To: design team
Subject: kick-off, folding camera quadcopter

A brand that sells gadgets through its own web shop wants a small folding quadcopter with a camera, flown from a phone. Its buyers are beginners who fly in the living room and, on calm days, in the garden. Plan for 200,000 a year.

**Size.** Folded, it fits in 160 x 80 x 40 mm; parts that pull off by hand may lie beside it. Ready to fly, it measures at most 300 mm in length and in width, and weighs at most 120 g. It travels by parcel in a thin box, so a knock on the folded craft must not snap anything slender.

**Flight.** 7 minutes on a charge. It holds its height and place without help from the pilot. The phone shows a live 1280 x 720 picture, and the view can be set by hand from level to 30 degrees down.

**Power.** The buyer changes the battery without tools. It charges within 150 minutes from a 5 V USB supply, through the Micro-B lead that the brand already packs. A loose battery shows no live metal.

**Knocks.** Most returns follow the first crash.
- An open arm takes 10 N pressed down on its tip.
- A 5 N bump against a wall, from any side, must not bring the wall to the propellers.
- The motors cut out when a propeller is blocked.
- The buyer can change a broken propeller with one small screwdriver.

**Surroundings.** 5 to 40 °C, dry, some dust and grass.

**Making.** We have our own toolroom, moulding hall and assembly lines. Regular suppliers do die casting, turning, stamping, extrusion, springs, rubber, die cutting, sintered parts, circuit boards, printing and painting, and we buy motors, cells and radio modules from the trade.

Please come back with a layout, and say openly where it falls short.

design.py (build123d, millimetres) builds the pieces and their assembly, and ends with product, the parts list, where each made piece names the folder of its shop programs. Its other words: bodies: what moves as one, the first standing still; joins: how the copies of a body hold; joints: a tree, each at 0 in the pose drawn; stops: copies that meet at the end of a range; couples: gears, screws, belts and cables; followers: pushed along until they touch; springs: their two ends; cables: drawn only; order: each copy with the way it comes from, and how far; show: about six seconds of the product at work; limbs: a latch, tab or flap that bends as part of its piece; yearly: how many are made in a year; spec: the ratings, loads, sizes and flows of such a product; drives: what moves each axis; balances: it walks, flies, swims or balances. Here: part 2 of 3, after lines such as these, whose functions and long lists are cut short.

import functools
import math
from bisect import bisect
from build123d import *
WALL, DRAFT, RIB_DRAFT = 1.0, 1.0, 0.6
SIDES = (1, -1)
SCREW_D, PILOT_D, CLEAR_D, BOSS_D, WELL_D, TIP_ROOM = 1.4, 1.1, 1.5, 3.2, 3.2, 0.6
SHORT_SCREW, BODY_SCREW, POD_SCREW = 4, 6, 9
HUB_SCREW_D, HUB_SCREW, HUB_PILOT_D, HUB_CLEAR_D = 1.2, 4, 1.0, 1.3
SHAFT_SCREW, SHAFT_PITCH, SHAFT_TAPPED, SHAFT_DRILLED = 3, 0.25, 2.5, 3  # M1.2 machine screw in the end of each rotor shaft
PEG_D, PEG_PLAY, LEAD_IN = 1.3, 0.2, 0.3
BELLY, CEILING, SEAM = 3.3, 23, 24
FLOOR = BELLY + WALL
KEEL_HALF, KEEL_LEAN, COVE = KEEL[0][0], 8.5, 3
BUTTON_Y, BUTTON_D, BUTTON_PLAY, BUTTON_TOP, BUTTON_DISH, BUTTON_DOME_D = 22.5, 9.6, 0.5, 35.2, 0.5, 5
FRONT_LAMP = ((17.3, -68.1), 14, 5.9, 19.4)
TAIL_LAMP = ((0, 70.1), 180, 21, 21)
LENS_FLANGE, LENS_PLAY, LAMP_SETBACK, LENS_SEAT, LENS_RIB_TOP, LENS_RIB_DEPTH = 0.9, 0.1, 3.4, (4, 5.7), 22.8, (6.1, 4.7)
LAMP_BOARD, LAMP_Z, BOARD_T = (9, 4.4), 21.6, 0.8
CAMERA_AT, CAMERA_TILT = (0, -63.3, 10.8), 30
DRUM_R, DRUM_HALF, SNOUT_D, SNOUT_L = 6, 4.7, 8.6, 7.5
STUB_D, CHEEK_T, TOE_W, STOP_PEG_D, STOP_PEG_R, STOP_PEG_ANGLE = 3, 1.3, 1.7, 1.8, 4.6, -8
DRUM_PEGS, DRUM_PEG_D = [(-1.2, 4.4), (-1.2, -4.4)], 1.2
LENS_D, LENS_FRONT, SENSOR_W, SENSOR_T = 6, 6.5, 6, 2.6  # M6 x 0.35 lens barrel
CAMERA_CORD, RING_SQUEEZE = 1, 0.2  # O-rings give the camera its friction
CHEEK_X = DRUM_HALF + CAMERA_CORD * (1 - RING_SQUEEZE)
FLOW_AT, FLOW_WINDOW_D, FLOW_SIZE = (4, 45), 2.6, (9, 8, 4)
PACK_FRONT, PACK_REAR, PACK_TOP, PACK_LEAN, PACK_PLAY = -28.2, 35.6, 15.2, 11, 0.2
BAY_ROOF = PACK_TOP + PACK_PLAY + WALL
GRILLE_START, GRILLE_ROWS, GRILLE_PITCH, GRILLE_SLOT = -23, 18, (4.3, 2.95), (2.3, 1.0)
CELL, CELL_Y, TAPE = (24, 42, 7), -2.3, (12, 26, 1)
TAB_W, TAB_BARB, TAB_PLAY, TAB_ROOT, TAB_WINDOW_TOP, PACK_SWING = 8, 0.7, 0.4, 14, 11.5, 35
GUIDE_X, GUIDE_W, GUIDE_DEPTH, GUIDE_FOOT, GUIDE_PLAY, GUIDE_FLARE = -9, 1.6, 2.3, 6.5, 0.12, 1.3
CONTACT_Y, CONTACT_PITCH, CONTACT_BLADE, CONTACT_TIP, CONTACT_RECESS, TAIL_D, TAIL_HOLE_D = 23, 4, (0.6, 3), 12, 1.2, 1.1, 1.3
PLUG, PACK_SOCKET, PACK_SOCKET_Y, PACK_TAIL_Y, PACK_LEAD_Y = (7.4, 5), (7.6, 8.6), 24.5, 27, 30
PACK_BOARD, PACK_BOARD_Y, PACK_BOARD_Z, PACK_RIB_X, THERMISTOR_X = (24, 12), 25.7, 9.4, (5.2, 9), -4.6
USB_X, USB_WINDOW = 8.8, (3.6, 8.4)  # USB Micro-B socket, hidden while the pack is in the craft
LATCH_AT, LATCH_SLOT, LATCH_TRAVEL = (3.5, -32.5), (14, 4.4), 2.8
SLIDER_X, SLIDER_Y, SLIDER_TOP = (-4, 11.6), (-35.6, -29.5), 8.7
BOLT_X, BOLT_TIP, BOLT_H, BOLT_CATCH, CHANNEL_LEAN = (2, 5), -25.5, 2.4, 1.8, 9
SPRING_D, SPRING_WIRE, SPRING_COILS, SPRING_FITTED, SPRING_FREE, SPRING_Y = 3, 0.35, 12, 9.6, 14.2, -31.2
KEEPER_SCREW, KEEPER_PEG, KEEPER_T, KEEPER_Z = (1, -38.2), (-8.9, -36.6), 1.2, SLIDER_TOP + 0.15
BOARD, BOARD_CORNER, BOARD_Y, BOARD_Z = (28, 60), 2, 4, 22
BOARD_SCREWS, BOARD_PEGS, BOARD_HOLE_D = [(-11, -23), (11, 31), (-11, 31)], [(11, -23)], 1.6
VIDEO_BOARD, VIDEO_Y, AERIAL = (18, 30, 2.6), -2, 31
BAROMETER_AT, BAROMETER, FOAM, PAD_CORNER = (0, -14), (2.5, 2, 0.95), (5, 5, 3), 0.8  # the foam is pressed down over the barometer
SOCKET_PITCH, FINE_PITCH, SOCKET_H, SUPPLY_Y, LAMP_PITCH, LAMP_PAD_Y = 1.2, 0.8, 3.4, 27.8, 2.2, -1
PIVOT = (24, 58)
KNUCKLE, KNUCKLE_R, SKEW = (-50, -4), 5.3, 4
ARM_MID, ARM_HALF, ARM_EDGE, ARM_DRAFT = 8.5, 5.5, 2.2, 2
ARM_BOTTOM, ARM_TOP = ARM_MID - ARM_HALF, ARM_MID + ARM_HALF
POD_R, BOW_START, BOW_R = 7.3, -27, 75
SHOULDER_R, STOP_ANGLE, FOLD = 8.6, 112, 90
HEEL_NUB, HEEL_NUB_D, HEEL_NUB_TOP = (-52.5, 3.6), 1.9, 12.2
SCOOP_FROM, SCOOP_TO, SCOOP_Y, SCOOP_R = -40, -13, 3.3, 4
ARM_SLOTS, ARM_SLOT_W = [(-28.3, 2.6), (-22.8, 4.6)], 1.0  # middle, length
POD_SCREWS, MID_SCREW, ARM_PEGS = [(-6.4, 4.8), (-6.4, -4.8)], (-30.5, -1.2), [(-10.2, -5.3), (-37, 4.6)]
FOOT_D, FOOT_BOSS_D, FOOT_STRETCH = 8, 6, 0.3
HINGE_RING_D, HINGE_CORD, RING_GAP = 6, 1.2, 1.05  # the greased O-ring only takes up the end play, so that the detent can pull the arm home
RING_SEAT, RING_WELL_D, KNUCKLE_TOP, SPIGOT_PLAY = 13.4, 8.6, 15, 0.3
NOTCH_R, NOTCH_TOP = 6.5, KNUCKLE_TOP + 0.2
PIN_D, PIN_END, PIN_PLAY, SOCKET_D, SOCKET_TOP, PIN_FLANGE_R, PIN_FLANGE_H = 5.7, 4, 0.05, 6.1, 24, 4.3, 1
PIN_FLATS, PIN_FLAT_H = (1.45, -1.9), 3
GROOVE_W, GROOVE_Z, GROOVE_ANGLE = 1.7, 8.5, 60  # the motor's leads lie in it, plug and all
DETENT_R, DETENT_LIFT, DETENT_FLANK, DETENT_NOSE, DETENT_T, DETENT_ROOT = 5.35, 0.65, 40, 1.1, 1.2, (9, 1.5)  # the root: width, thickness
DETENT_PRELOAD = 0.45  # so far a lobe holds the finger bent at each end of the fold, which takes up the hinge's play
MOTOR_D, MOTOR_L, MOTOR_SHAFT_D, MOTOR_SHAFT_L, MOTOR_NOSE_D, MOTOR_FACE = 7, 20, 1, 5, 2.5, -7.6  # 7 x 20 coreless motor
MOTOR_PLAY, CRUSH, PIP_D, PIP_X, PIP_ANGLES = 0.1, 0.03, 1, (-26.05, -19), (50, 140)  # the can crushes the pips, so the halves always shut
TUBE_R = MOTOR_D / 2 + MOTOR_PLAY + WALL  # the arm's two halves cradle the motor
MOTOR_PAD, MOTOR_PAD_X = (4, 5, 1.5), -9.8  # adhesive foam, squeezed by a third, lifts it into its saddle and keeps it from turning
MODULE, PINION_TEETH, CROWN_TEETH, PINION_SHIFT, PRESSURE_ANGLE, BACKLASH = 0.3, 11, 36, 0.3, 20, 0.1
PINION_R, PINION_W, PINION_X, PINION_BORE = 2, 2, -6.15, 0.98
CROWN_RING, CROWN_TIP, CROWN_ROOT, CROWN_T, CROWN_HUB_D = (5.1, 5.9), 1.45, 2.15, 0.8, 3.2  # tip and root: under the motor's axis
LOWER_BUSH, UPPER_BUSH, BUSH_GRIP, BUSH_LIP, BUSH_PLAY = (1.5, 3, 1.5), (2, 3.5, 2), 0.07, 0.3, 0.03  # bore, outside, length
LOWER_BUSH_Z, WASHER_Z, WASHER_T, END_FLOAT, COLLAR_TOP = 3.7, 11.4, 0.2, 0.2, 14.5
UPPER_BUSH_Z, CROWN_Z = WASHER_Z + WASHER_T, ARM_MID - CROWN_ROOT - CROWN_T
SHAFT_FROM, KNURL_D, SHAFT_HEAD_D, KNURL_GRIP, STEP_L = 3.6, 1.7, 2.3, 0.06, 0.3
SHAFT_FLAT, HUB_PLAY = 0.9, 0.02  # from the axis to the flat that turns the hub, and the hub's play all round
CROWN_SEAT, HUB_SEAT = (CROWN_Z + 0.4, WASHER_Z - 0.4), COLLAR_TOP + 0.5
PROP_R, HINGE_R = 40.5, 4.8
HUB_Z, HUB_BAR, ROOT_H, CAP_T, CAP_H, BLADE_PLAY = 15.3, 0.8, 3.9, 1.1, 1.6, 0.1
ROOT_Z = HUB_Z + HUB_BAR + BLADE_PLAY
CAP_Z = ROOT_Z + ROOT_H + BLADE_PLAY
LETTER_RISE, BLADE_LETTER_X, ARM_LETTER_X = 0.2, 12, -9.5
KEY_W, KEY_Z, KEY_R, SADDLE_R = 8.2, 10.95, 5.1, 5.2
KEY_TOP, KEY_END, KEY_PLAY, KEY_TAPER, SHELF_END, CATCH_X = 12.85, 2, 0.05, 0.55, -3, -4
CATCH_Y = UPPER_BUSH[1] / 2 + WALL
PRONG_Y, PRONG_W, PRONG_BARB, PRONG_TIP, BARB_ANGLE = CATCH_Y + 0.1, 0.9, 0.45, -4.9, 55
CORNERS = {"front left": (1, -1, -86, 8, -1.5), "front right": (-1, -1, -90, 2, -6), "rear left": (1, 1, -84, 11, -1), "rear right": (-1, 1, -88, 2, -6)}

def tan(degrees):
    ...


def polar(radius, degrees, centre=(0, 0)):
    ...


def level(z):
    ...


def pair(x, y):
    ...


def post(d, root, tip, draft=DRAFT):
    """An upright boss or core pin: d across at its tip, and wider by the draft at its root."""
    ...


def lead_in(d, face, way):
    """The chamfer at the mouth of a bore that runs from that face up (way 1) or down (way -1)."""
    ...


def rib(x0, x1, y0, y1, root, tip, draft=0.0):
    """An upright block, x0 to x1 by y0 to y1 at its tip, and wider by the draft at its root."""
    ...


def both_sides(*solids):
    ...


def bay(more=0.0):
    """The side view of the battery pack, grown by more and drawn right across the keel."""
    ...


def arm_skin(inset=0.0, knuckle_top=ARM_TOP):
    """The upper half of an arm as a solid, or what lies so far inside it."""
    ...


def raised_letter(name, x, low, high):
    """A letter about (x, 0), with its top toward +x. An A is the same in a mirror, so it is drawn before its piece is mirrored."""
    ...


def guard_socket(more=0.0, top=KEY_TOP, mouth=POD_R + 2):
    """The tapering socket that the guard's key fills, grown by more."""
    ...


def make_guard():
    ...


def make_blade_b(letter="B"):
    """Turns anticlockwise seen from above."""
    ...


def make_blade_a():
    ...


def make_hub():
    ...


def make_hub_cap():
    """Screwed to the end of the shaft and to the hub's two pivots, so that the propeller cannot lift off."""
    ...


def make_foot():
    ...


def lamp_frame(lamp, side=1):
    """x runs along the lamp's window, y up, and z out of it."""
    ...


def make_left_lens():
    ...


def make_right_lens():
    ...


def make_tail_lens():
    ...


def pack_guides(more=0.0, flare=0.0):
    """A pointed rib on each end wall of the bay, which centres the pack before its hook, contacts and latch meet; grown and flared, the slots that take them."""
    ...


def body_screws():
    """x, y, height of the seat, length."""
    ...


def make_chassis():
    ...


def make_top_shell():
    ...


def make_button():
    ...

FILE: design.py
def drum_half():
    """Drawn about its axle, which is z; the lens looks along -x."""
    with BuildPart() as drum:
        with BuildSketch():
            Circle(DRUM_R)
        extrude(amount=DRUM_HALF, taper=2)
        fillet(drum.edges().group_by(Axis.Z)[-1], 0.8)
        with BuildPart():
            with BuildSketch(Plane.YZ):
                Circle(SNOUT_D / 2)
            extrude(amount=-SNOUT_L)
            chamfer(edges().group_by(Axis.X)[0], 0.3)
            split(bisect_by=Plane.XY)
        with BuildPart(mode=Mode.SUBTRACT):
            add(post(2 * (DRUM_R - WALL - 0.2), 0, DRUM_HALF - WALL, 2))
            with Locations(*DRUM_PEGS):
                add(post(DRUM_PEG_D + 1.9, DRUM_HALF, 0), mode=Mode.SUBTRACT)
        with BuildSketch(Plane.YZ):
            Circle(LENS_D / 2 + 0.05)
        extrude(amount=-SNOUT_L, mode=Mode.SUBTRACT)
        with BuildSketch(Plane.YZ.offset(-LENS_FRONT)):
            Circle(LENS_D / 2 + 0.3)
        extrude(amount=-SNOUT_L, mode=Mode.SUBTRACT)
        add(rib(0, DRUM_R + 1, -0.7, 0.7, 0, 2.2, DRAFT), mode=Mode.SUBTRACT)  # way of the flat flex
        add(post(STUB_D - 0.05, DRUM_HALF, CHEEK_X + CHEEK_T + 0.3, RIB_DRAFT))
        with Locations(polar(STOP_PEG_R, STOP_PEG_ANGLE)):
            add(post(STOP_PEG_D - 0.04, DRUM_HALF - 0.5, CHEEK_X + CHEEK_T, RIB_DRAFT))
    return drum.part


def make_left_drum():
    with BuildPart() as drum:
        add(drum_half())
        with Locations(*DRUM_PEGS):
            add(post(DRUM_PEG_D, 0, 2.2, 0), mode=Mode.SUBTRACT)
    return drum.part


def make_right_drum():
    with BuildPart() as drum:
        add(drum_half().mirror(Plane.XY))
        with Locations(*DRUM_PEGS):
            add(post(DRUM_PEG_D - PEG_PLAY / 2, 0, 1.5, 0))
        chamfer(drum.edges().group_by(Axis.Z)[-1], 0.15)
    return drum.part


def keel_section(inset, top):
    """The keel's cross-section from the belly up to top, shrunk by inset and drawn right along the pack."""
    half = lambda z: KEEL_HALF + (z - BELLY) * tan(KEEL_LEAN) - inset
    with BuildPart() as keel:
        with BuildSketch(Plane.XZ):
            Polygon(*pair(half(BELLY + inset), BELLY + inset)[::-1], *pair(half(top), top), align=None)
        extrude(amount=PIVOT[1], both=True)
    return keel.part


def grille():
    spots = []
    for row in range(GRILLE_ROWS):
        count = min(row + 3, 6 - (row + 1) % 2)
        spots += [((k - (count - 1) / 2) * GRILLE_PITCH[0], GRILLE_START + row * GRILLE_PITCH[1]) for k in range(count) if row or k != 1]
    return spots


def make_pack_case():
    with BuildPart() as case:
        add(keel_section(0, PACK_TOP - WALL) & bay())
        add(keel_section(WALL, PACK_TOP), mode=Mode.SUBTRACT)
        with BuildSketch(level(BELLY)):
            with Locations(*grille()):
                SlotOverall(*GRILLE_SLOT)
        extrude(amount=WALL, mode=Mode.SUBTRACT)
        # between the last two rows of slots, two ribs carry the pack's board against the push of a plug
        y = GRILLE_START + (GRILLE_ROWS - 1.5) * GRILLE_PITCH[1]
        add(both_sides(rib(*PACK_RIB_X, y - WALL / 2, y + WALL / 2, FLOOR - 0.1, PACK_BOARD_Z - 0.05, RIB_DRAFT)))
    return case.part


def bolt_channel(root, more=0.0):
    """The bolt's way in the front of the pack, from the level of the bolt's top up or down to root. Above, its back leans away, so that the pack swings past the bolt."""
    back, upper = BOLT_TIP + 0.3 + more, root > SLIDER_TOP
    way = rib(BOLT_X[0] - LATCH_TRAVEL - 0.3 - more, BOLT_X[1] + 0.3 + more, PACK_FRONT - 1, back + 2 * upper, root, SLIDER_TOP + 0.1, RIB_DRAFT)
    return way.split(Plane((0, back, SLIDER_TOP + 0.1), z_dir=(0, -1, tan(CHANNEL_LEAN)))) if upper else way


def make_pack_lid():
    under = PACK_TOP - WALL
    with BuildPart() as tooth:  # its long ramp pushes the bolt aside, which then springs in under it
        with BuildSketch(Plane.XZ.offset(-BOLT_TIP - 2 * WALL)):
            tip, far = BOLT_X[1] - BOLT_CATCH, BOLT_X[1] + WALL
            Polygon((tip, SLIDER_TOP), (far, SLIDER_TOP), (far, PACK_TOP + 1), (BOLT_X[1] + 0.6, PACK_TOP + 1), (tip, SLIDER_TOP + 0.7), align=None)
        extrude(amount=BOLT_TIP - PACK_FRONT + 4 * WALL)
    with BuildPart() as lid:
        add(keel_section(WALL + 0.05, PACK_TOP).moved(Location((0, 0, -0.05))).cut(bay(-WALL)))
        add(keel_section(0, PACK_TOP) & rib(-20, 20, -PIVOT[1], PIVOT[1], under, PACK_TOP))
        add(rib(BOLT_X[0] - LATCH_TRAVEL - 0.35 - WALL, BOLT_X[1] + 0.35 + WALL, PACK_FRONT, BOLT_TIP + 0.3 + WALL, under + 0.5, FLOOR + 0.02, RIB_DRAFT))
        add(bolt_channel(under + 0.5, WALL))
        add(bay(), mode=Mode.INTERSECT)
        add([bolt_channel(PACK_TOP + 0.5) - tooth.part, bolt_channel(BELLY), *pack_guides(GUIDE_PLAY, GUIDE_FLARE)], mode=Mode.SUBTRACT)
        # springy tongue, whose hook clicks over the chassis floor and slips off it when the pack is swung out
        add(both_sides(rib(TAB_W / 2, TAB_W / 2 + WALL, PACK_REAR - 4, PACK_REAR + 1, BELLY, TAB_ROOT, RIB_DRAFT)), mode=Mode.SUBTRACT)
        with BuildSketch(Plane.YZ):
            tip = PACK_REAR + TAB_BARB
            Polygon((PACK_REAR - 0.8, FLOOR), (tip, FLOOR), (tip, FLOOR + 0.8), (PACK_REAR - 1, FLOOR + 3.6), align=None)
        extrude(amount=TAB_W / 2 - 0.1, both=True)
        add(rib(-TAB_W / 2 - 0.5, TAB_W / 2 + 0.5, PACK_REAR - 4, PACK_REAR + 1, BELLY, FLOOR + 0.1), mode=Mode.SUBTRACT)
        # windows of the pack's socket and of its charging socket
        with BuildSketch(level(under)):
            with Locations((0, PACK_SOCKET_Y)):
                Rectangle(*PACK_SOCKET)
            with Locations((USB_X, PACK_BOARD_Y)):
                RectangleRounded(*USB_WINDOW, 0.5)
        extrude(amount=WALL, mode=Mode.SUBTRACT)
    return lid.part


def under_bolt():
    """The room under the bolt, behind the latch's plate."""
    return rib(BOLT_X[0] - 1, BOLT_X[1] + 1, SLIDER_Y[1], BOLT_TIP + 1, BELLY, SLIDER_TOP - BOLT_H)


def make_latch():
    base, rail = FLOOR + 0.05, SPRING_Y - SPRING_D / 2 - 0.3
    pad_x, pad_l = LATCH_AT[0] + LATCH_TRAVEL / 2, LATCH_SLOT[0] - LATCH_TRAVEL
    with BuildPart() as latch:
        add(rib(*SLIDER_X, *SLIDER_Y, base, base + WALL))
        with BuildSketch(level(base)):
            with Locations((pad_x, LATCH_AT[1])):
                SlotOverall(pad_l - 0.04, LATCH_SLOT[1] - 0.25)
        extrude(amount=-0.5)
        with BuildSketch(level(base - 0.5)):
            with Locations((pad_x, LATCH_AT[1])):
                with GridLocations(3.2, 0, 3, 1):
                    SlotOverall(3, 1.1, rotation=90)
        extrude(amount=BELLY - base + 0.5)
        # a rail guides the spring and runs under the keeper; the bolt lies level with it, in line with the spring's seat
        add(rib(SLIDER_X[0] + 0.1, SLIDER_X[1] - 3, rail - WALL, rail, base + WALL, SLIDER_TOP, RIB_DRAFT))
        add(rib(*BOLT_X, rail - WALL / 2, BOLT_TIP, base + WALL, SLIDER_TOP, RIB_DRAFT) - under_bolt())
        chamfer(latch.faces().sort_by(Axis.Z)[-1].edges().filter_by(Axis.Y).sort_by(Axis.Y)[-2:].sort_by(Axis.X)[-1], LEAD_IN)
    return latch.part


def make_latch_keeper():
    (x0, x1), (y0, y1) = (KEEPER_PEG[0] - 1.8, BOLT_X[1] + 2), (KEEPER_SCREW[1] - 2, SLIDER_Y[1] + 0.9)
    with BuildPart() as keeper:
        with BuildSketch():
            Polygon((x0, y0), (x1, y0), (x1, y1), (x0, y1), align=None)
            fillet(vertices(), 1)
            with Locations(KEEPER_SCREW):
                Circle(CLEAR_D / 2, mode=Mode.SUBTRACT)
            with Locations(KEEPER_PEG):
                Circle(PEG_D / 2, mode=Mode.SUBTRACT)
        extrude(amount=KEEPER_T)
    return keeper.part


def make_latch_spring():
    with BuildPart() as spring:
        with BuildSketch():
            Circle(SPRING_D / 2)
            Circle(SPRING_D / 2 - SPRING_WIRE, mode=Mode.SUBTRACT)
        extrude(amount=SPRING_FITTED)
    return spring.part


def pad(length, width, thick, radius=PAD_CORNER, holes=()):
    """holes: x, y and diameter."""
    with BuildPart() as flat:
        with BuildSketch():
            RectangleRounded(length, width, radius)
            for x, y, d in holes:
                with Locations((x, y)):
                    Circle(d / 2, mode=Mode.SUBTRACT)
        extrude(amount=thick)
    return flat.part


def make_flight_board():
    holes = [(*spot, BOARD_HOLE_D) for spot in BOARD_SCREWS + BOARD_PEGS] + [(*spot, TAIL_HOLE_D) for spot in pair(CONTACT_PITCH / 2, SUPPLY_Y)]
    return pad(*BOARD, BOARD_T, BOARD_CORNER, [(x, y - BOARD_Y, d) for x, y, d in holes])


def make_pack_board():
    return pad(*PACK_BOARD, BOARD_T, holes=[(*spot, TAIL_HOLE_D) for spot in pair(CONTACT_PITCH / 2, PACK_TAIL_Y - PACK_BOARD_Y)])


def make_lamp_board():
    return pad(*LAMP_BOARD, BOARD_T)


def make_foam_tape():
    return pad(*TAPE)


def make_motor_pad():
    return pad(*MOTOR_PAD)


def make_barometer_foam():
    return pad(*FOAM)


def pin_shank(more=0.0):
    """The hinge pin under its flange, grown by more; two unequal flats at its end key it to the arm's cover."""
    with BuildPart() as shank:
        add(post(PIN_D + 2 * more, SOCKET_TOP, PIN_END, RIB_DRAFT))
        for flat in PIN_FLATS:
            way = math.copysign(1, flat)
            add(rib(flat + way * more, way * PIN_D, -PIN_D, PIN_D, PIN_END - 1, PIN_END + PIN_FLAT_H, RIB_DRAFT).moved(Location((0, 0, 0), GROOVE_ANGLE)), mode=Mode.SUBTRACT)
    return shank.part


def guard_catch():
    """The boss of the upper bush, drawn out into a block that the guard's prongs click behind."""
    with BuildPart() as catch:
        with BuildSketch(level(KEY_Z - 0.15)):
            Circle(CATCH_Y)
            Polygon((0, CATCH_Y), (CATCH_X, CATCH_Y + 0.05), (CATCH_X, -CATCH_Y - 0.05), (0, -CATCH_Y), align=None)
        extrude(amount=ARM_TOP - KEY_Z - WALL / 2)
    return catch.part


def guard_window(mouth=POD_R + 2):
    """The socket on both sides of the catch, and its opening in the pod's shoulder."""
    opening = guard_socket(0, ARM_TOP + 1, mouth).cut(post(2 * KEY_R, ARM_MID, ARM_TOP + 2, 0), rib(CATCH_X - 1, 0, -KEY_W, KEY_W, 0, ARM_TOP + 2))
    return guard_socket(mouth=mouth).cut(guard_catch()).fuse(opening).moved(Location((0, 0, 0), SKEW))


def bush_seat(bush, mouth, way):
    """From its mouth up (way 1) or down (way -1). Six flats grip the bush and give into the corners between them; the crown gear keeps it on its shoulder."""
    _, outside, length = bush
    with BuildPart() as seat:
        with BuildSketch(level(mouth)):
            RegularPolygon((outside - BUSH_GRIP) / 2, 6, major_radius=False)
        extrude(amount=way * length)
        add(lead_in(outside, mouth, way))
        add(post(outside - 2 * BUSH_LIP, mouth, mouth + way * (length + 2 * WALL), 0))  # the shaft touches only its bushes
    return seat.part


def arm_half(knuckle_top, *more_inside):
    """What both halves share, drawn as the upper one."""
    with BuildPart() as fittings:
        add(rib(MOTOR_FACE + 0.05, MOTOR_FACE + 1.1, POD_SCREWS[1][1], POD_SCREWS[0][1], ARM_TOP, ARM_MID, RIB_DRAFT))
        with Locations(*POD_SCREWS):
            add(post(BOSS_D + 0.2, ARM_TOP, ARM_MID, RIB_DRAFT))
        with Locations(*ARM_PEGS):
            add(post(BOSS_D, ARM_TOP, ARM_MID, RIB_DRAFT))
        with Locations(MID_SCREW):
            add(post(WELL_D + 1.8, ARM_TOP, ARM_MID, RIB_DRAFT))
        with Locations((MOTOR_FACE - MOTOR_L - PIP_D / 2 - 0.2, MID_SCREW[1])):  # a tapering crush rib takes up the can's length
            add(post(PIP_D, ARM_TOP, ARM_MID, 4))
        for x in PIP_X:  # each pair of pips: one in the tube, one on a rib beside it
            cradle = Solid.make_cylinder(TUBE_R - WALL, 2 * WALL, Plane((x - WALL, 0, ARM_MID), z_dir=(1, 0, 0)))
            add(rib(x - PIP_D / 2 - 0.05, x + PIP_D / 2 + 0.05, WALL, SCOOP_Y + 0.8, ARM_TOP, ARM_MID + 1.9, RIB_DRAFT) - cradle)
            for y, z in (polar(MOTOR_D / 2 - CRUSH + PIP_D / 2, angle, (0, ARM_MID)) for angle in PIP_ANGLES):
                add(Solid.make_cylinder(PIP_D / 2, PIP_D, Plane((x - PIP_D / 2, y, z), z_dir=(1, 0, 0))))
    with BuildPart() as half:
        add(arm_skin(0, knuckle_top))
        add(arm_skin(WALL).cut(*fittings.solids(), *more_inside), mode=Mode.SUBTRACT)
        with BuildSketch(Plane.YZ.offset(MOTOR_FACE - 0.2)):
            with Locations((0, ARM_MID)):
                Circle(MOTOR_NOSE_D / 2 + 0.05)
        extrude(amount=1.5, mode=Mode.SUBTRACT)
        # cooling slots along the edge of the scoop
        with BuildSketch(level(ARM_MID + 1)):
            for x, length in ARM_SLOTS:
                with Locations((x, SCOOP_Y - 0.1 - ARM_SLOT_W / 2)):
                    SlotOverall(length, ARM_SLOT_W)
            SlotArc(Edge.make_circle(SCOOP_R - 0.1 - ARM_SLOT_W / 2, Plane((SCOOP_TO - SCOOP_R, SCOOP_Y - SCOOP_R, 0)), 20, 100), ARM_SLOT_W)
        extrude(amount=ARM_HALF, mode=Mode.SUBTRACT)
    return half.part


@functools.cache
def make_arm_b(letter="B"):
    """Upper half of the rear left and front right arms."""
    under = KEY_Z - WALL - 0.1
    with BuildPart() as fittings:
        # the guard's socket: two cheeks, a roof, and a floor between it and the gears
        with Locations(Location((0, 0, 0), SKEW)):
            add(rib(KEY_END, POD_R, -POD_R, POD_R, ARM_TOP, under))
            add(rib(SHELF_END, POD_R, 0.1 - KEY_W / 2, KEY_W / 2 - 0.1, KEY_Z + 0.5, under))
            add(rib(CATCH_X, POD_R, -KEY_W / 2 - LEAD_IN, KEY_W / 2 + LEAD_IN, ARM_TOP, KEY_TOP - KEY_PLAY))
            add(guard_catch())
        # the motor's saddle, which sets the depth of the mesh
        add(rib(MOTOR_PAD_X - WALL / 2, MOTOR_PAD_X + WALL / 2, -MOTOR_PAD[1] / 2, MOTOR_PAD[1] / 2, ARM_TOP, ARM_MID + 2.6, RIB_DRAFT))
        add(Solid.make_cylinder(MOTOR_D / 2, 2 * WALL, Plane((MOTOR_PAD_X - WALL, 0, ARM_MID), z_dir=(1, 0, 0))), mode=Mode.SUBTRACT)
        with Locations(KNUCKLE):
            add(post(2 * KNUCKLE_R - 1, ARM_TOP, RING_SEAT - WALL, 0))
    with BuildPart() as arm:
        add(arm_half(KNUCKLE_TOP, *fittings.solids()))
        add(post(2 * CATCH_Y, ARM_TOP - 0.2, COLLAR_TOP, 10))
        add(raised_letter(letter, ARM_LETTER_X, ARM_TOP - 0.2, ARM_TOP + LETTER_RISE))
        with BuildPart() as nub:
            with Locations(HEEL_NUB):
                add(post(HEEL_NUB_D, ARM_MID, HEEL_NUB_TOP))
            fillet(nub.edges().group_by(Axis.Z)[-1], 0.5)
        add(guard_window(), mode=Mode.SUBTRACT)
        add(bush_seat(UPPER_BUSH, UPPER_BUSH_Z, 1), mode=Mode.SUBTRACT)
        add(post(UPPER_BUSH[1] + 0.52, ARM_MID, UPPER_BUSH_Z, 0), mode=Mode.SUBTRACT)
        # the O-ring's well, which the chassis's spigot enters, and the pin's hole
        hole_d = PIN_D + 2 * (RING_SEAT - PIN_END) * tan(RIB_DRAFT) + 2 * PIN_PLAY
        with Locations(KNUCKLE):
            add([post(RING_WELL_D, KNUCKLE_TOP, RING_SEAT, 0), post(hole_d, RING_SEAT, ARM_MID, 0), lead_in(hole_d, RING_SEAT, -1)], mode=Mode.SUBTRACT)
        with Locations(*POD_SCREWS):
            add(post(PILOT_D, ARM_MID, ARM_BOTTOM + POD_SCREW + TIP_ROOM, 0), mode=Mode.SUBTRACT)
        with Locations(MID_SCREW):
            add(post(PILOT_D, ARM_MID, ARM_MID - WALL - 0.2 + SHORT_SCREW + TIP_ROOM, 0), mode=Mode.SUBTRACT)
        with Locations(*ARM_PEGS):
            add(post(PEG_D, ARM_MID, ARM_MID + 2, 0), mode=Mode.SUBTRACT)
    return arm.part


def cover_wells(more=0.0):
    return [post(WELL_D - 0.1 + 2 * more, 0, ARM_MID - WALL - 0.2 + more, RIB_DRAFT).moved(Location(MID_SCREW)), post(WELL_D + 2 * more, 0, PIN_END - WALL + more, RIB_DRAFT).moved(Location(KNUCKLE))]


@functools.cache
def make_arm_cover_b():
    """Lower half of the rear left and front right arms."""
    flip, bush_top, socket_top = lambda z: 2 * ARM_MID - z, LOWER_BUSH_Z + LOWER_BUSH[2], PIN_END + PIN_FLAT_H - 0.2
    with BuildPart() as socket:  # a bar across the knuckle, which the pin's flats enter
        add(post(2 * KNUCKLE_R - 1, ARM_TOP, flip(socket_top), 0))
        add(rib(PIN_FLATS[1] - WALL - PIN_PLAY, PIN_FLATS[0] + WALL + PIN_PLAY, -PIN_D, PIN_D, ARM_TOP, flip(socket_top), RIB_DRAFT).moved(Location((0, 0, 0), SKEW + GROOVE_ANGLE)), mode=Mode.INTERSECT)
    with BuildPart() as cover:
        add(arm_half(ARM_TOP, socket.part.moved(Location(KNUCKLE)), post(LOWER_BUSH[1] + 2 * WALL, ARM_TOP, flip(bush_top))).mirror(level(ARM_MID)))
        with Locations(KNUCKLE):
            add(post(FOOT_BOSS_D, ARM_BOTTOM, WALL, 0))
        with Locations(*POD_SCREWS):
            add(post(BOSS_D - 0.3, ARM_BOTTOM + 2, ARM_BOTTOM))
        with Locations(*ARM_PEGS):
            add(post(PEG_D - PEG_PLAY - 0.1, ARM_MID, ARM_MID + 1.5, 2))
        add(bush_seat(LOWER_BUSH, bush_top, -1), mode=Mode.SUBTRACT)
        add(pin_shank(PIN_PLAY).moved(Location(KNUCKLE, SKEW)), mode=Mode.SUBTRACT)
        add(cover_wells(), mode=Mode.SUBTRACT)
        with Locations(*POD_SCREWS, MID_SCREW, KNUCKLE):
            add(post(CLEAR_D, ARM_MID, 0, 0), mode=Mode.SUBTRACT)
    return cover.part


def make_arm_a():
    return mirror(make_arm_b("A"), Plane.XZ)


def make_arm_cover_a():
    return mirror(make_arm_cover_b(), Plane.XZ)


def wire_way():
    """The inner part of the groove along the hinge pin, which reaches its axis."""
    with BuildPart() as way:
        with BuildSketch(level(GROOVE_Z)):
            with Locations((GROOVE_W / 2 - 0.1, 0)):
                Circle(GROOVE_W / 2)
                Rectangle(PIN_FLATS[0] + 0.35 - GROOVE_W / 2, GROOVE_W, align=(Align.MIN, Align.CENTER))
        extrude(amount=SOCKET_TOP + 2 * PIN_FLANGE_H - GROOVE_Z, taper=-RIB_DRAFT)
    return way.part.moved(Location((0, 0, 0), GROOVE_ANGLE))

def make_hinge_pin_b():
    """The arm's journal. One lobe of its flange presses on the finger's flank when the arm is open, the other when it is folded."""
    flank = lambda out: (-DETENT_R - out, -DETENT_NOSE / 2 - (out - DETENT_PRELOAD) / tan(DETENT_FLANK))
    top, middle = SOCKET_TOP + PIN_FLANGE_H, 180 + FOLD / 2
    with BuildSketch() as lobes:
        Polygon((0, 0), flank(-2), flank(1), polar(DETENT_R + DETENT_LIFT, 195), polar(DETENT_R - 0.3, middle - 10), polar(DETENT_R - 0.3, middle), align=None)
        mirror(about=Plane.XZ.rotated((0, 0, middle)))
        Circle(DETENT_R + DETENT_LIFT, mode=Mode.INTERSECT)
    with BuildPart() as pin:
        add(pin_shank())
        chamfer(pin.edges().group_by(Axis.Z)[0], LEAD_IN)
        with BuildSketch(level(SOCKET_TOP)):
            Circle(PIN_FLANGE_R)
            add(lobes.sketch)
        extrude(amount=PIN_FLANGE_H)
        add(wire_way(), mode=Mode.SUBTRACT)
        add(rib(PIN_FLATS[0] + 0.15, PIN_D, -GROOVE_W / 2, GROOVE_W / 2, PIN_END, top, RIB_DRAFT).moved(Location((0, 0, 0), GROOVE_ANGLE)), mode=Mode.SUBTRACT)
        add(post(PILOT_D, PIN_END, PIN_END - WALL + SHORT_SCREW + TIP_ROOM, 0), mode=Mode.SUBTRACT)
    return pin.part


def make_hinge_pin_a():
    return mirror(make_hinge_pin_b(), Plane.XZ)


PINION_BASE_R = MODULE * PINION_TEETH / 2 * math.cos(math.radians(PRESSURE_ANGLE))


def pinion_half_tooth(radius):
    """Half the angle that an involute tooth of the pinion takes at that radius, in radians."""
    involute = lambda angle: math.tan(angle) - angle
    at_pitch = (math.pi / 2 + 2 * PINION_SHIFT * tan(PRESSURE_ANGLE) - BACKLASH / 2 / MODULE) / PINION_TEETH  # each gear gives half the backlash
    return at_pitch + involute(math.radians(PRESSURE_ANGLE)) - involute(math.acos(min(PINION_BASE_R / radius, 1)))


def make_pinion():
    root = MODULE * (PINION_TEETH / 2 - 1.4 + PINION_SHIFT)
    flank = [polar(r, math.degrees(pinion_half_tooth(r))) for r in (PINION_BASE_R, (PINION_BASE_R + PINION_R) / 2, PINION_R)]
    foot = polar(root - 0.1, math.degrees(pinion_half_tooth(root)))
    with BuildSketch() as tooth:
        with BuildLine():
            Polyline((foot[0], 0), foot, flank[0])
            ThreePointArc(*flank)
            Line(flank[-1], (flank[-1][0], 0))
            mirror(about=Plane.XZ)
        make_face()
    with BuildPart() as pinion:
        with BuildSketch():
            Circle(root)
            with PolarLocations(0, PINION_TEETH):
                add(tooth.sketch)
            Circle(PINION_BORE / 2, mode=Mode.SUBTRACT)
        extrude(amount=PINION_W)
        chamfer(pinion.faces().sort_by(Axis.Z)[0].inner_wires()[0].edges(), 0.12)
    return pinion.part


def crown_tooth_section(radius):
    """At each radius the crown's tooth is the rack that rolls on the pinion there."""
    rolling = radius * PINION_TEETH / CROWN_TEETH
    lean = math.tan(math.acos(PINION_BASE_R / rolling))
    half = lambda h: math.pi * radius / CROWN_TEETH - rolling * pinion_half_tooth(rolling) + (h - rolling) * lean - BACKLASH / 2
    return Wire.make_polygon([(radius, side * half(h), ARM_MID - h) for side, h in ((1, CROWN_TIP), (1, CROWN_ROOT), (-1, CROWN_ROOT), (-1, CROWN_TIP))])


def make_crown_gear():
    """It lies under the pinion. Lift holds its hub against the washer, at the right depth of mesh; a push on the propeller opens the mesh and lands on the lower bush."""
    with BuildPart() as gear:
        add(post(2 * CROWN_RING[1] + 0.05, CROWN_Z, ARM_MID - CROWN_ROOT, 0))
        add(post(CROWN_HUB_D, ARM_MID - CROWN_ROOT, WASHER_Z))
        add(post(LOWER_BUSH[1] - 0.1, CROWN_Z, LOWER_BUSH_Z + LOWER_BUSH[2] + END_FLOAT, 10))
        with PolarLocations(0, CROWN_TEETH):
            add(Solid.make_loft([crown_tooth_section(r) for r in (CROWN_RING[0] + 0.05, sum(CROWN_RING) / 2, CROWN_RING[1] - 0.05)], ruled=True))
        add(post(KNURL_D - KNURL_GRIP, 0, WASHER_Z, 0), mode=Mode.SUBTRACT)
        add(post(KNURL_D - KNURL_GRIP - 0.02, WASHER_Z, CROWN_SEAT[1], 30), mode=Mode.SUBTRACT)
    return gear.part


def shaft_outline(stock=0.0):
    """Radius and height, from the tip up: lower journal, the crown gear's seat, upper journal, and the head inside the hub. stock: left on the journals."""
    lower, upper, seat, head, edge = (LOWER_BUSH[0] - BUSH_PLAY) / 2 + stock, (UPPER_BUSH[0] - BUSH_PLAY) / 2 + stock, KNURL_D / 2, SHAFT_HEAD_D / 2, 0.15
    return [(0, SHAFT_FROM), (lower - edge, SHAFT_FROM), (lower, SHAFT_FROM + edge), (lower, CROWN_SEAT[0] - STEP_L), (seat, CROWN_SEAT[0]), (seat, CROWN_SEAT[1]),
            (upper, CROWN_SEAT[1] + STEP_L), (upper, HUB_SEAT - STEP_L), (head, HUB_SEAT), (head, CAP_Z - edge), (head - edge, CAP_Z), (0, CAP_Z)]


def make_rotor_shaft():
    """It goes in from above: the crown gear's knurl is smaller than the upper bush, and the head stays above it. The hub slides over a flat on the head."""
    with BuildPart() as shaft:
        with BuildSketch(Plane.XZ):
            Polygon(*shaft_outline(), align=None)
        revolve(axis=Axis.Z)
        add(rib(SHAFT_FLAT, SHAFT_HEAD_D, -SHAFT_HEAD_D, SHAFT_HEAD_D, COLLAR_TOP, CAP_Z + 1), mode=Mode.SUBTRACT)
        add(post(HUB_SCREW_D, CAP_Z, CAP_Z - SHAFT_TAPPED, 0), mode=Mode.SUBTRACT)
        add(post(HUB_SCREW_D - SHAFT_PITCH, CAP_Z, CAP_Z - SHAFT_DRILLED, 0), mode=Mode.SUBTRACT)
    return shaft.part


# Bought parts

SWITCH_W, SWITCH_H, SWITCH_BODY_H, SWITCH_KNOB_D, SWITCH_SPAN, SWITCH_LEGS = 6, 9.5, 3.5, 3.5, 9, 4.5


def ring(bore, outside, length):
    with BuildPart() as part:
        with BuildSketch():
            Circle(outside / 2)
            Circle(bore / 2, mode=Mode.SUBTRACT)
        extrude(amount=length)
    return part.part


def o_ring(bore, cord):
    with BuildPart() as part:
        Torus((bore + cord) / 2, cord / 2)
    return part.part


def screw(d, length, pointed=True):
    """Pan head with a cross recess; the origin lies under the head."""
    head_d, head_h, tip, point = 1.9 * d, 0.83 * d, *((0.1 * d, 0.8 * d) if pointed else (0.4 * d, 0.1 * d))
    with BuildPart() as part:
        add(post(head_d, 0, head_h, 0))
        fillet(part.edges().group_by(Axis.Z)[-1], 0.35 * d)
        with BuildSketch(Plane.XZ):
            Polygon((0, 0), (0, -length), (tip, -length), (d / 2, point - length), (d / 2, 0), align=None)
        revolve(axis=Axis.Z)
        with Locations((0, 0, head_h)):
            for angle in (0, 90):
                Box(1.05 * d, 0.25 * d, head_h, rotation=(0, 0, angle), mode=Mode.SUBTRACT)
    return part.part


def make_motor_can():
    with BuildPart() as can:
        add(post(MOTOR_D, -MOTOR_L, 0, 0))
        fillet(can.edges().group_by(Axis.Z)[-1], 0.4)
        add(post(MOTOR_NOSE_D, 0, 0.5, 0))
        add(post(MOTOR_SHAFT_D + 0.06, 2 - MOTOR_L, 1, 0), mode=Mode.SUBTRACT)
    return can.part


def make_motor_shaft():
    with BuildPart() as shaft:
        add(post(MOTOR_SHAFT_D, 3 - MOTOR_L, MOTOR_SHAFT_L, 0))
        chamfer(shaft.edges().group_by(Axis.Z)[-1], 0.1)
    return shaft.part


def make_switch_body():
    with BuildPart() as body:
        add(rib(-SWITCH_W / 2, SWITCH_W / 2, -SWITCH_W / 2, SWITCH_W / 2, 0, SWITCH_BODY_H))
        add(post(SWITCH_KNOB_D + 0.2, SWITCH_BODY_H, SWITCH_BODY_H - 1.3, 0), mode=Mode.SUBTRACT)
        with Locations((0, SWITCH_LEGS / 2, 0.15), (0, -SWITCH_LEGS / 2, 0.15)):
            Box(SWITCH_SPAN, 0.7, 0.3)
    return body.part


def make_switch_knob():
    with BuildPart() as knob:
        add(post(SWITCH_KNOB_D, SWITCH_BODY_H - 0.8, SWITCH_H, 0))
        chamfer(knob.edges().group_by(Axis.Z)[-1], 0.15)
    return knob.part


def make_camera_module():
    """It looks along z."""
    with BuildPart() as module:
        add(rib(-SENSOR_W / 2, SENSOR_W / 2, -SENSOR_W / 2, SENSOR_W / 2, 0.3 - SENSOR_T, 0.3))
        add(post(LENS_D, 0, LENS_FRONT, 0))
        chamfer(module.edges().group_by(Axis.Z)[-1], 0.5)
        add(post(1.4, LENS_FRONT, LENS_FRONT - 0.5, 50), mode=Mode.SUBTRACT)
    return module.part


def make_flow_module():
    with BuildPart() as module:
        add(pad(*FLOW_SIZE, 0.4))
        add(post(FLOW_WINDOW_D - 0.3, 0, -0.5, 0))
    return module.part


def make_video_module():
    length, width, high = VIDEO_BOARD
    with BuildPart() as module:
        add(pad(length, width, BOARD_T))
        add(rib(2 - length / 2, length / 2 - 2, -2, width / 2 - 4, BOARD_T, high))  # radio under its shield
        add(rib(-4, 4, -10, -4, BOARD_T, BOARD_T + 1))  # encoder
        add(rib(-4, 4, -width / 2, 3 - width / 2, BOARD_T, BOARD_T + 1.2))  # socket of the flat flex
        add(Solid.make_cylinder(0.4, AERIAL + 2, Plane((2.5 - length / 2, 2 - width / 2, BOARD_T + 0.3), z_dir=(0, -1, 0))))
    return module.part


def make_cell():
    with BuildPart() as cell:
        add(rib(-CELL[0] / 2, CELL[0] / 2, -CELL[1] / 2, CELL[1] / 2, 0, CELL[2]))
        fillet(cell.edges().filter_by(Axis.Y), 2)
    return cell.part


def make_battery_plug():
    """It hangs under the flight board, and its two blades reach down through the roof of the bay."""
    (width, length), (thick, broad), nose = PLUG, CONTACT_BLADE, BAY_ROOF - WALL + 0.1
    with BuildPart() as plug:
        add(rib(-width / 2, width / 2, -length / 2, length / 2, BOARD_Z, nose))
        chamfer(plug.edges().group_by(Axis.Z)[0], LEAD_IN)
        add(rib(-width / 2, width / 2, 0, SUPPLY_Y - CONTACT_Y + 1.3, BOARD_Z, BOARD_Z - 2))
        with Locations(*pair(CONTACT_PITCH / 2, 0)):
            add(rib(-thick / 2, thick / 2, -broad / 2, broad / 2, nose, CONTACT_TIP))
        chamfer(plug.edges().group_by(Axis.Z)[0], 0.2)
        with Locations(*pair(CONTACT_PITCH / 2, SUPPLY_Y - CONTACT_Y)):
            add(post(TAIL_D, BOARD_Z, BOARD_Z + 2 * BOARD_T, 0))
    return plug.part


def make_pack_socket():
    """Its spring contacts lie deep in two narrow slots, which are long enough for the pack to swing off the blades."""
    (width, length), thick, foot, under, top = PACK_SOCKET, CONTACT_BLADE[0], PACK_BOARD_Z + BOARD_T, PACK_TOP - WALL, PACK_TOP - 0.1
    with BuildPart() as socket:
        add(rib(-width / 2 - 0.02, width / 2 + 0.02, -length / 2 - 0.02, length / 2 + 0.02, foot, top))
        chamfer(socket.edges().group_by(Axis.Z)[-1], 0.2)
        add(rib(-width / 2 - 0.8, width / 2 + 0.8, -length / 2 + 1, length / 2 - 1, foot, under))
        with Locations(*pair(CONTACT_PITCH / 2, 0)):
            add(rib(-thick / 2, thick / 2, 0.8 - length / 2, length / 2 - 0.8, top, CONTACT_TIP - 0.5), mode=Mode.SUBTRACT)
            add(rib(-thick / 2, thick / 2, 0.8 - length / 2, length / 2 - 0.8, top, top - CONTACT_RECESS, 15), mode=Mode.SUBTRACT)
        with Locations(*pair(CONTACT_PITCH / 2, PACK_TAIL_Y - PACK_SOCKET_Y)):
            add(post(TAIL_D, foot, PACK_BOARD_Z - BOARD_T, 0))
    return socket.part


# Where things stand

def arm_place(sx, sy):
    return Location((sx * PIVOT[0], sy * PIVOT[1], 0), 90 - 90 * sx - sx * sy * SKEW) * Location((-KNUCKLE[0], -sx * sy * KNUCKLE[1], 0))


def in_arm(corner, x, y, z):
    """A point of the rear left arm, on that corner's arm."""
    sx, sy = CORNERS[corner][:2]
    return [round(v, 3) for v in (arm_place(sx, sy) * Location((x, sx * sy * y, z))).position]


def along_arm(corner, x, y, z):
    return [round(a - b, 4) for a, b in zip(in_arm(corner, x, y, z), in_arm(corner, 0, 0, 0))]


def blade_place(corner, k):
    _, _, hub, *blades = CORNERS[corner]
    return Location(in_arm(corner, 0, 0, 0), hub + 180 * k) * Location((HINGE_R, 0, ROOT_Z), blades[k])


def lamp_place(lamp, side=1):
    return lamp_frame(lamp, side) * Location((0, LAMP_Z, -LAMP_SETBACK - BOARD_T))


def hand(corner):
    return "B" if CORNERS[corner][0] == CORNERS[corner][1] else "A"


UP, DOWN = [0, 0, 1], [0, 0, -1]
ARMS = {corner: arm_place(*sides[:2]) for corner, sides in CORNERS.items()}
PIVOTS = {corner: Location((sx * PIVOT[0], sy * PIVOT[1], 0), 90 - 90 * sx) for corner, (sx, sy, *_) in CORNERS.items()}
GUARDS = {corner: Location(in_arm(corner, 0, 0, 0), 90 - 90 * sx) for corner, (sx, *_) in CORNERS.items()}
LAMPS = {"lamp left": lamp_place(FRONT_LAMP), "lamp right": lamp_place(FRONT_LAMP, -1), "lamp tail": lamp_place(TAIL_LAMP)}
DRUM = Location(Plane(CAMERA_AT, x_dir=(0, 1, 0), z_dir=(1, 0, 0)))
FLIPPED = (180, 0, 0)
BOARD_TOP, VIDEO_Z, SPRING_Z = BOARD_Z + BOARD_T, BAY_ROOF + TAPE[2], FLOOR + WALL + 0.1 + SPRING_D / 2

if __name__ == "__main__":
    arm_a, arm_b, cover_a, cover_b, blade_a, blade_b = make_arm_a(), make_arm_b(), make_arm_cover_a(), make_arm_cover_b(), make_blade_a(), make_blade_b()
    pin_a, pin_b, foot, guard, hub, cap, pinion, crown_gear, shaft = make_hinge_pin_a(), make_hinge_pin_b(), make_foot(), make_guard(), make_hub(), make_hub_cap(), make_pinion(), make_crown_gear(), make_rotor_shaft()
    can, motor_shaft, motor_pad, lamp_board, tape = make_motor_can(), make_motor_shaft(), make_motor_pad(), make_lamp_board(), make_foam_tape()
    lower_bush, upper_bush, washer = ring(*LOWER_BUSH), ring(*UPPER_BUSH), ring(UPPER_BUSH[0] + 0.1, UPPER_BUSH[1], WASHER_T)
    hinge_ring, camera_ring, shaft_screw = o_ring(HINGE_RING_D, HINGE_CORD), o_ring(STUB_D, CAMERA_CORD), screw(HUB_SCREW_D, SHAFT_SCREW, False)
    short_screw, body_screw, pod_screw, hub_screw = screw(SCREW_D, SHORT_SCREW), screw(SCREW_D, BODY_SCREW), screw(SCREW_D, POD_SCREW), screw(HUB_SCREW_D, HUB_SCREW)
    along_motor = lambda x: Location(Plane((x, 0, ARM_MID), x_dir=(0, 0, 1), z_dir=(1, 0, 0)))
    hubs = [Location(in_arm(corner, 0, 0, 0), CORNERS[corner][2]) for corner in CORNERS]
    assembly = Compound(children=[
        Location((0, 0, 0)) * make_chassis(),  # Chassis-1
        Location((0, 0, 0)) * make_top_shell(),  # Top shell-1
        Location((0, BUTTON_Y, 0)) * make_button(),  # Power button-1
        lamp_frame(FRONT_LAMP) * make_left_lens(),  # Left lens-1
        lamp_frame(FRONT_LAMP, -1) * make_right_lens(),  # Right lens-1
        lamp_frame(TAIL_LAMP) * make_tail_lens(),  # Tail lens-1
        *[place * lamp_board for place in LAMPS.values()],  # Lamp board
        DRUM * make_left_drum(),  # Left camera drum-1
        DRUM * make_right_drum(),  # Right camera drum-1
        DRUM * Rot(0, -90, 0) * make_camera_module(),  # Camera module-1
        *[DRUM * Location((0, 0, side * (DRUM_HALF + CHEEK_X) / 2)) * camera_ring for side in SIDES],  # Camera O-ring
        Location((*FLOW_AT, FLOOR)) * make_flow_module(),  # Flow sensor-1
        Location((0, BOARD_Y, BOARD_Z)) * make_flight_board(),  # Flight board-1
        Location((0, BUTTON_Y, BOARD_TOP)) * make_switch_body(),  # Switch body-1
        Location((0, BUTTON_Y, BOARD_TOP)) * make_switch_knob(),  # Switch knob-1
        Location((*BAROMETER_AT, BOARD_TOP)) * pad(*BAROMETER, 0.2),  # Barometer-1
        Location((*BAROMETER_AT, BOARD_TOP)) * make_barometer_foam(),  # Barometer foam-1
        Location((0, VIDEO_Y, VIDEO_Z)) * make_video_module(),  # Video module-1
        *[Location(spot) * tape for spot in ((0, VIDEO_Y, BAY_ROOF), (0, CELL_Y, FLOOR))],  # Foam tape
        Location((0, CONTACT_Y, 0)) * make_battery_plug(),  # Battery connector-1
        Location((0, 0, 0)) * make_pack_case(),  # Battery case-1
        Location((0, 0, 0)) * make_pack_lid(),  # Battery lid-1
        Location((0, CELL_Y, FLOOR + TAPE[2])) * make_cell(),  # Cell-1
        Location((0, PACK_BOARD_Y, PACK_BOARD_Z)) * make_pack_board(),  # Charging board-1
        Location((0, PACK_SOCKET_Y, 0)) * make_pack_socket(),  # Battery contacts-1
        Location((0, 0, 0)) * make_latch(),  # Latch-1
        Location((0, 0, KEEPER_Z)) * make_latch_keeper(),  # Latch keeper-1
        Location((BOLT_X[0] - SPRING_FITTED, SPRING_Y, SPRING_Z), (0, 90, 0)) * make_latch_spring(),  # Latch spring-1
        *[ARMS[corner] * arm_a for corner in CORNERS if hand(corner) == "A"],  # Arm A
        *[ARMS[corner] * arm_b for corner in CORNERS if hand(corner) == "B"],  # Arm B
        *[ARMS[corner] * cover_a for corner in CORNERS if hand(corner) == "A"],  # Arm cover A
        *[ARMS[corner] * cover_b for corner in CORNERS if hand(corner) == "B"],  # Arm cover B
        *[PIVOTS[corner] * pin_a for corner in CORNERS if hand(corner) == "A"],  # Hinge pin A
        *[PIVOTS[corner] * pin_b for corner in CORNERS if hand(corner) == "B"],  # Hinge pin B
        *[place * Location((0, 0, RING_SEAT + RING_GAP / 2)) * hinge_ring for place in PIVOTS.values()],  # Hinge O-ring
        *[place * foot for place in PIVOTS.values()],  # Foot
        *[place * Location((MOTOR_PAD_X, 0, ARM_BOTTOM + WALL)) * motor_pad for place in ARMS.values()],  # Motor pad
        *[place * along_motor(MOTOR_FACE) * can for place in ARMS.values()],  # Motor can
        *[place * along_motor(MOTOR_FACE) * motor_shaft for place in ARMS.values()],  # Motor shaft
        *[place * along_motor(PINION_X) * pinion for place in ARMS.values()],  # Pinion
        *[place * crown_gear for place in ARMS.values()],  # Crown gear
        *[place * shaft for place in hubs],  # Rotor shaft
        *[place * Location((0, 0, LOWER_BUSH_Z)) * lower_bush for place in ARMS.values()],  # Lower bush
        *[place * Location((0, 0, UPPER_BUSH_Z)) * upper_bush for place in ARMS.values()],  # Upper bush
        *[place * Location((0, 0, WASHER_Z)) * washer for place in ARMS.values()],  # Thrust washer
        *[place * hub for place in hubs],  # Hub
        *[place * Location((0, 0, CAP_Z)) * cap for place in hubs],  # Hub cap
        *[place * Location((x, 0, CAP_Z + CAP_H)) * hub_screw for place in hubs for x in (-HINGE_R, HINGE_R)],  # Hub screw
        *[place * Location((0, 0, CAP_Z + CAP_T)) * shaft_screw for place in hubs],  # Shaft screw
        *[blade_place(corner, k) * blade_a for corner in CORNERS if hand(corner) == "A" for k in (0, 1)],  # Blade A
        *[blade_place(corner, k) * blade_b for corner in CORNERS if hand(corner) == "B" for k in (0, 1)],  # Blade B
        *[place * guard for place in GUARDS.values()],  # Guard
        *[Location(in_arm(corner, *spot, ARM_BOTTOM), FLIPPED) * pod_screw for corner in CORNERS for spot in POD_SCREWS],  # Pod screw
        *[Location(in_arm(corner, *spot), FLIPPED) * short_screw for corner in CORNERS for spot in ((*MID_SCREW, ARM_MID - WALL - 0.2), (*KNUCKLE, PIN_END - WALL))],  # Arm screw
        *[Location((x, y, seat), FLIPPED) * short_screw for x, y, seat, length in body_screws() if length == SHORT_SCREW],  # Shelf screw
        *[Location((x, y, seat), FLIPPED) * body_screw for x, y, seat, length in body_screws() if length == BODY_SCREW],  # Body screw
        *[Location((*spot, BOARD_TOP)) * short_screw for spot in BOARD_SCREWS],  # Board screw
        Location((*KEEPER_SCREW, KEEPER_Z + KEEPER_T)) * short_screw,  # Keeper screw-1
    ])


# How it moves, holds and goes together

MOTOR = "coreless motor 7 x 20, knurled shaft 1, 3.7 V, 60000 rpm without load, 2 A, in pairs: one clockwise (red and blue), one anticlockwise (white and black)"
SWITCH = "tactile switch 6 x 6 x 9.5, surface mount, 1.6 N"
GEAR_RATIO = CROWN_TEETH / PINION_TEETH
MOTOR_VOLTS, MOTOR_FREE_RPM, MOTOR_OHMS, MOTOR_IDLE_AMPS, MOTOR_AMPS, MOTOR_PEAK_AMPS, MESH_EFFICIENCY = 3.7, 60000, 0.46, 0.12, 2, 3, 0.85
MOTOR_CONSTANT = MOTOR_VOLTS / (MOTOR_FREE_RPM * math.pi / 30)  # N m an ampere
MOTOR_RPM = MOTOR_FREE_RPM * (1 - MOTOR_AMPS * MOTOR_OHMS / MOTOR_VOLTS)
ROTOR_RATED, ROTOR_PEAK = (MOTOR_CONSTANT * (amps - MOTOR_IDLE_AMPS) * GEAR_RATIO * MESH_EFFICIENCY for amps in (MOTOR_AMPS, MOTOR_PEAK_AMPS))
LIFT = 0.4  # N a rotor at 13700 rpm and 2 A, from a fresh pack; 0.34 at half charge; a hover takes 0.25 at 10700 rpm and 1.2 A
KNOCK = 10  # N on an arm's tip, ten times the craft's weight
BLADE_SWING, BLADE_STOWED, GUARD_OFF, SHOW_TURNS = (-118, 126), 94, 20, 3  # a blade swings until its neck meets the hub


def copies(name, *numbers):
    return [f"{name}-{n}" for n in numbers]


def put(names, way=UP, travel=20):
    return {"put": [names] if isinstance(names, str) else names, "from": way, "travel": travel}


def moulded(folder, material, finish):
    return {"folder": folder, "material": material, "finish": finish}


def stowing(corner, turns=0):
    """The joint values that lay a propeller's blades along its arm."""
    sx, sy, hub, *blades = CORNERS[corner]
    return {f"rotor {corner}": 360 * turns * sx * sy - 90 - hub, **{f"blade {corner} {k + 1}": sx * (2 * k - 1) * BLADE_STOWED - blades[k] for k in (0, 1)}}


def flying(corner):
    """Three turns of a propeller, its blades flung straight."""
    sx, sy, _, *blades = CORNERS[corner]
    return {f"rotor {corner}": 360 * SHOW_TURNS * sx * sy, **{f"blade {corner} {k + 1}": -blades[k] for k in (0, 1)}}


bodies, joins, joints, stops, couples, drives, limbs, followers, arm_groups, pins = {"frame": ["Chassis-1"]}, [], [], [], [], [], [], [], [], {}
for n, (corner, (sx, sy, *_)) in enumerate(CORNERS.items(), 1):
    m = [c for c in CORNERS if hand(c) == hand(corner)].index(corner) + 1
    top, cover, pin_n = (f"{name} {hand(corner)}-{m}" for name in ("Arm", "Arm cover", "Hinge pin"))
    blades = copies(f"Blade {hand(corner)}", 2 * m - 1, 2 * m)
    lower_bush, upper_bush = f"Lower bush-{n}", f"Upper bush-{n}"
    pod_screws, (mid_screw, hinge_screw), hub_screws = copies("Pod screw", 2 * n - 1, 2 * n), copies("Arm screw", 2 * n - 1, 2 * n), [*copies("Hub screw", 2 * n - 1, 2 * n), f"Shaft screw-{n}"]
    motor, axle, pad_n, pinion_n, crown_n, shaft_n, washer_n, hub_n, cap_n, ring_n, foot_n, guard_n = (f"{name}-{n}" for name in (
        "Motor can", "Motor shaft", "Motor pad", "Pinion", "Crown gear", "Rotor shaft", "Thrust washer", "Hub", "Hub cap", "Hinge O-ring", "Foot", "Guard"))
    arm, rotor, outward, pins[corner] = f"arm {corner}", f"rotor {corner}", along_arm(corner, 1, 0, 0), pin_n
    bodies |= {arm: [top, cover, motor, pad_n, lower_bush, upper_bush, pin_n, ring_n, foot_n, *pod_screws, mid_screw, hinge_screw], f"motor {corner}": [axle, pinion_n],
               rotor: [shaft_n, crown_n, washer_n, hub_n, cap_n, *hub_screws], f"guard {corner}": [guard_n], **{f"blade {corner} {k + 1}": [blades[k]] for k in (0, 1)}}
    joins += [[pinion_n, axle, "press"], [crown_n, shaft_n, "press"], [lower_bush, cover, "press"], [upper_bush, top, "press"],
              [foot_n, cover, "press"], [pad_n, cover, "glue"], [motor, pad_n, "glue"]]
    joints += [{"name": f"fold {corner}", "type": "hinge", "on": "frame", "moves": arm, "at": [sx * PIVOT[0], sy * PIVOT[1], ARM_TOP], "axis": [0, 0, -sx * sy], "range": [0, FOLD],
                "after": {f"guard {corner}": GUARD_OFF, **stowing(corner)}, "holds_by": [ring_n, "Chassis-1"]},
               {"name": rotor, "type": "hinge", "on": arm, "moves": rotor, "at": in_arm(corner, 0, 0, ARM_MID), "axis": UP},
               {"name": f"motor {corner}", "type": "hinge", "on": arm, "moves": f"motor {corner}", "at": in_arm(corner, MOTOR_FACE, 0, ARM_MID), "axis": outward},
               # a guard sits on its arm, but is pulled off before that folds and then stays behind, so it is listed on the frame
               {"name": f"guard {corner}", "type": "slide", "on": "frame", "moves": f"guard {corner}", "at": in_arm(corner, 0, 0, KEY_Z), "axis": [sx, 0, 0], "range": [0, GUARD_OFF], "comes_out": True}]
    for k, blade in enumerate(blades):
        name, swing = f"blade {corner} {k + 1}", sorted(sx * sy * end - CORNERS[corner][3 + k] for end in BLADE_SWING)
        joints.append({"name": name, "type": "hinge", "on": rotor, "moves": name, "at": list(blade_place(corner, k).position), "axis": UP, "range": swing, "holds_by": "load"})
        stops += [{"joint": name, "at": at, "between": [blade, hub_n]} for at in swing]
    stops += [{"joint": f"fold {corner}", "at": at, "between": [top, "Chassis-1"]} for at in (0, FOLD)]
    couples.append({"follows": f"motor {corner}", "drive": rotor, "ratio": -GEAR_RATIO, "between": [pinion_n, crown_n]})
    drives.append({"joint": rotor, "by": [motor, axle], "rated": round(ROTOR_RATED, 5), "peak": round(ROTOR_PEAK, 5), "speed": round(6 * MOTOR_RPM / GEAR_RATIO, -2), "brake": False})
    (x0, x1), y, root, half = sorted(sx * (PIVOT[0] - DETENT_R + more) for more in (0.3, -DETENT_ROOT[1])), sy * PIVOT[1], NOTCH_TOP + WALL + 0.1, DETENT_ROOT[0] / 2 + 0.1
    limbs.append({"name": f"detent {corner}", "of": "Chassis-1", "box": [[x0, y - half, root], [x1, y + half, SOCKET_TOP + PIN_FLANGE_H + 0.1]], "at": [(x0 + x1) / 2, y, root], "axis": [0, -sx, 0],
                  "range": [0, round(math.degrees(DETENT_LIFT / (SOCKET_TOP - root)) + 0.1, 1)]})
    followers.append({"joint": f"detent {corner}", "between": [f"detent {corner}", pin_n], "toward": -1})
    for k, side in enumerate(SIDES, 1):
        y0, y1 = sorted((side * (PRONG_Y - 1), side * (PRONG_Y + PRONG_W + 0.2)))
        limbs.append({"name": f"prong {corner} {k}", "of": guard_n, "box": [[PRONG_TIP - 0.2, y0, KEY_Z - 0.5], [KEY_END - 0.05, y1, ARM_TOP - WALL + 0.5]],
                      "at": list((GUARDS[corner] * Location((KEY_END, side * (PRONG_Y + PRONG_W / 2), KEY_Z))).position), "axis": [0, 0, -side], "range": [0, 3.8]})
        followers.append({"joint": f"prong {corner} {k}", "between": [f"prong {corner} {k}", top], "toward": -1})
    # the arm is built with its upper half on the bench, and the motor's plug is passed through the pin's hole before the cover goes on
    arm_groups += [{"group": f"motor {corner}", "steps": [{"put": [motor, axle]}, put(pinion_n, outward, 6)]},
                   {"group": f"cover {corner}", "steps": [{"put": [cover]}, put(lower_bush), put(pad_n)]},
                   {"group": arm, "steps": [{"put": [top]}, put(upper_bush, DOWN), put(f"@motor {corner}", DOWN), put(shaft_n), put(washer_n, DOWN), put(crown_n, DOWN),
                                            put(f"@cover {corner}", DOWN), put([*pod_screws, mid_screw], DOWN), put(hub_n), put(blades), put(cap_n), put(hub_screws), put(ring_n)]}]

FOUR = (1, 2, 3, 4)
HOOK, PACK_WAY, PACK_OUT = [0, PACK_REAR, BELLY], [0, *(round(v, 3) for v in polar(1, -90 - PACK_LEAN))], 20  # with the latch open the pack swings down off its hook, and is then drawn out
limbs.append({"name": "pack tongue", "of": "Battery lid-1", "box": [[-TAB_W / 2 - 0.1, PACK_REAR - 4, BELLY], [TAB_W / 2 + 0.1, PACK_REAR + 1, TAB_ROOT - 0.1]],
              "at": [0, PACK_REAR - (TAB_ROOT - BELLY) * tan(PACK_LEAN) - WALL / 2, TAB_ROOT], "axis": [-1, 0, 0], "range": [0, 4.4]})
followers.append({"joint": "pack tongue", "between": ["pack tongue", "Chassis-1"], "toward": -1})
bodies |= {"camera": ["Left camera drum-1", "Right camera drum-1", "Camera module-1", *copies("Camera O-ring", 1, 2)], "button": ["Power button-1", "Switch knob-1"], "latch": ["Latch-1"],
           "pack": ["Battery case-1", "Battery lid-1", "Cell-1", "Foam tape-2", "Charging board-1", "Battery contacts-1"]}
joins += [["Left camera drum-1", "Right camera drum-1", "glue"], ["Camera module-1", "Left camera drum-1", "glue"], ["Flow sensor-1", "Chassis-1", "glue"],
          ["Lamp board-1", "Left lens-1", "glue"], ["Lamp board-2", "Right lens-1", "glue"], ["Lamp board-3", "Tail lens-1", "glue"],
          ["Switch body-1", "Flight board-1", "solder"], ["Barometer-1", "Flight board-1", "solder"], ["Barometer foam-1", "Flight board-1", "glue"],
          ["Foam tape-1", "Chassis-1", "glue"], ["Video module-1", "Foam tape-1", "glue"],
          ["Power button-1", "Switch knob-1", "press"], ["Battery connector-1", "Flight board-1", "solder"], ["Battery contacts-1", "Charging board-1", "solder"],
          ["Battery contacts-1", "Battery lid-1", "press"], ["Foam tape-2", "Battery case-1", "glue"], ["Cell-1", "Foam tape-2", "glue"], ["Battery lid-1", "Battery case-1", "weld"]]
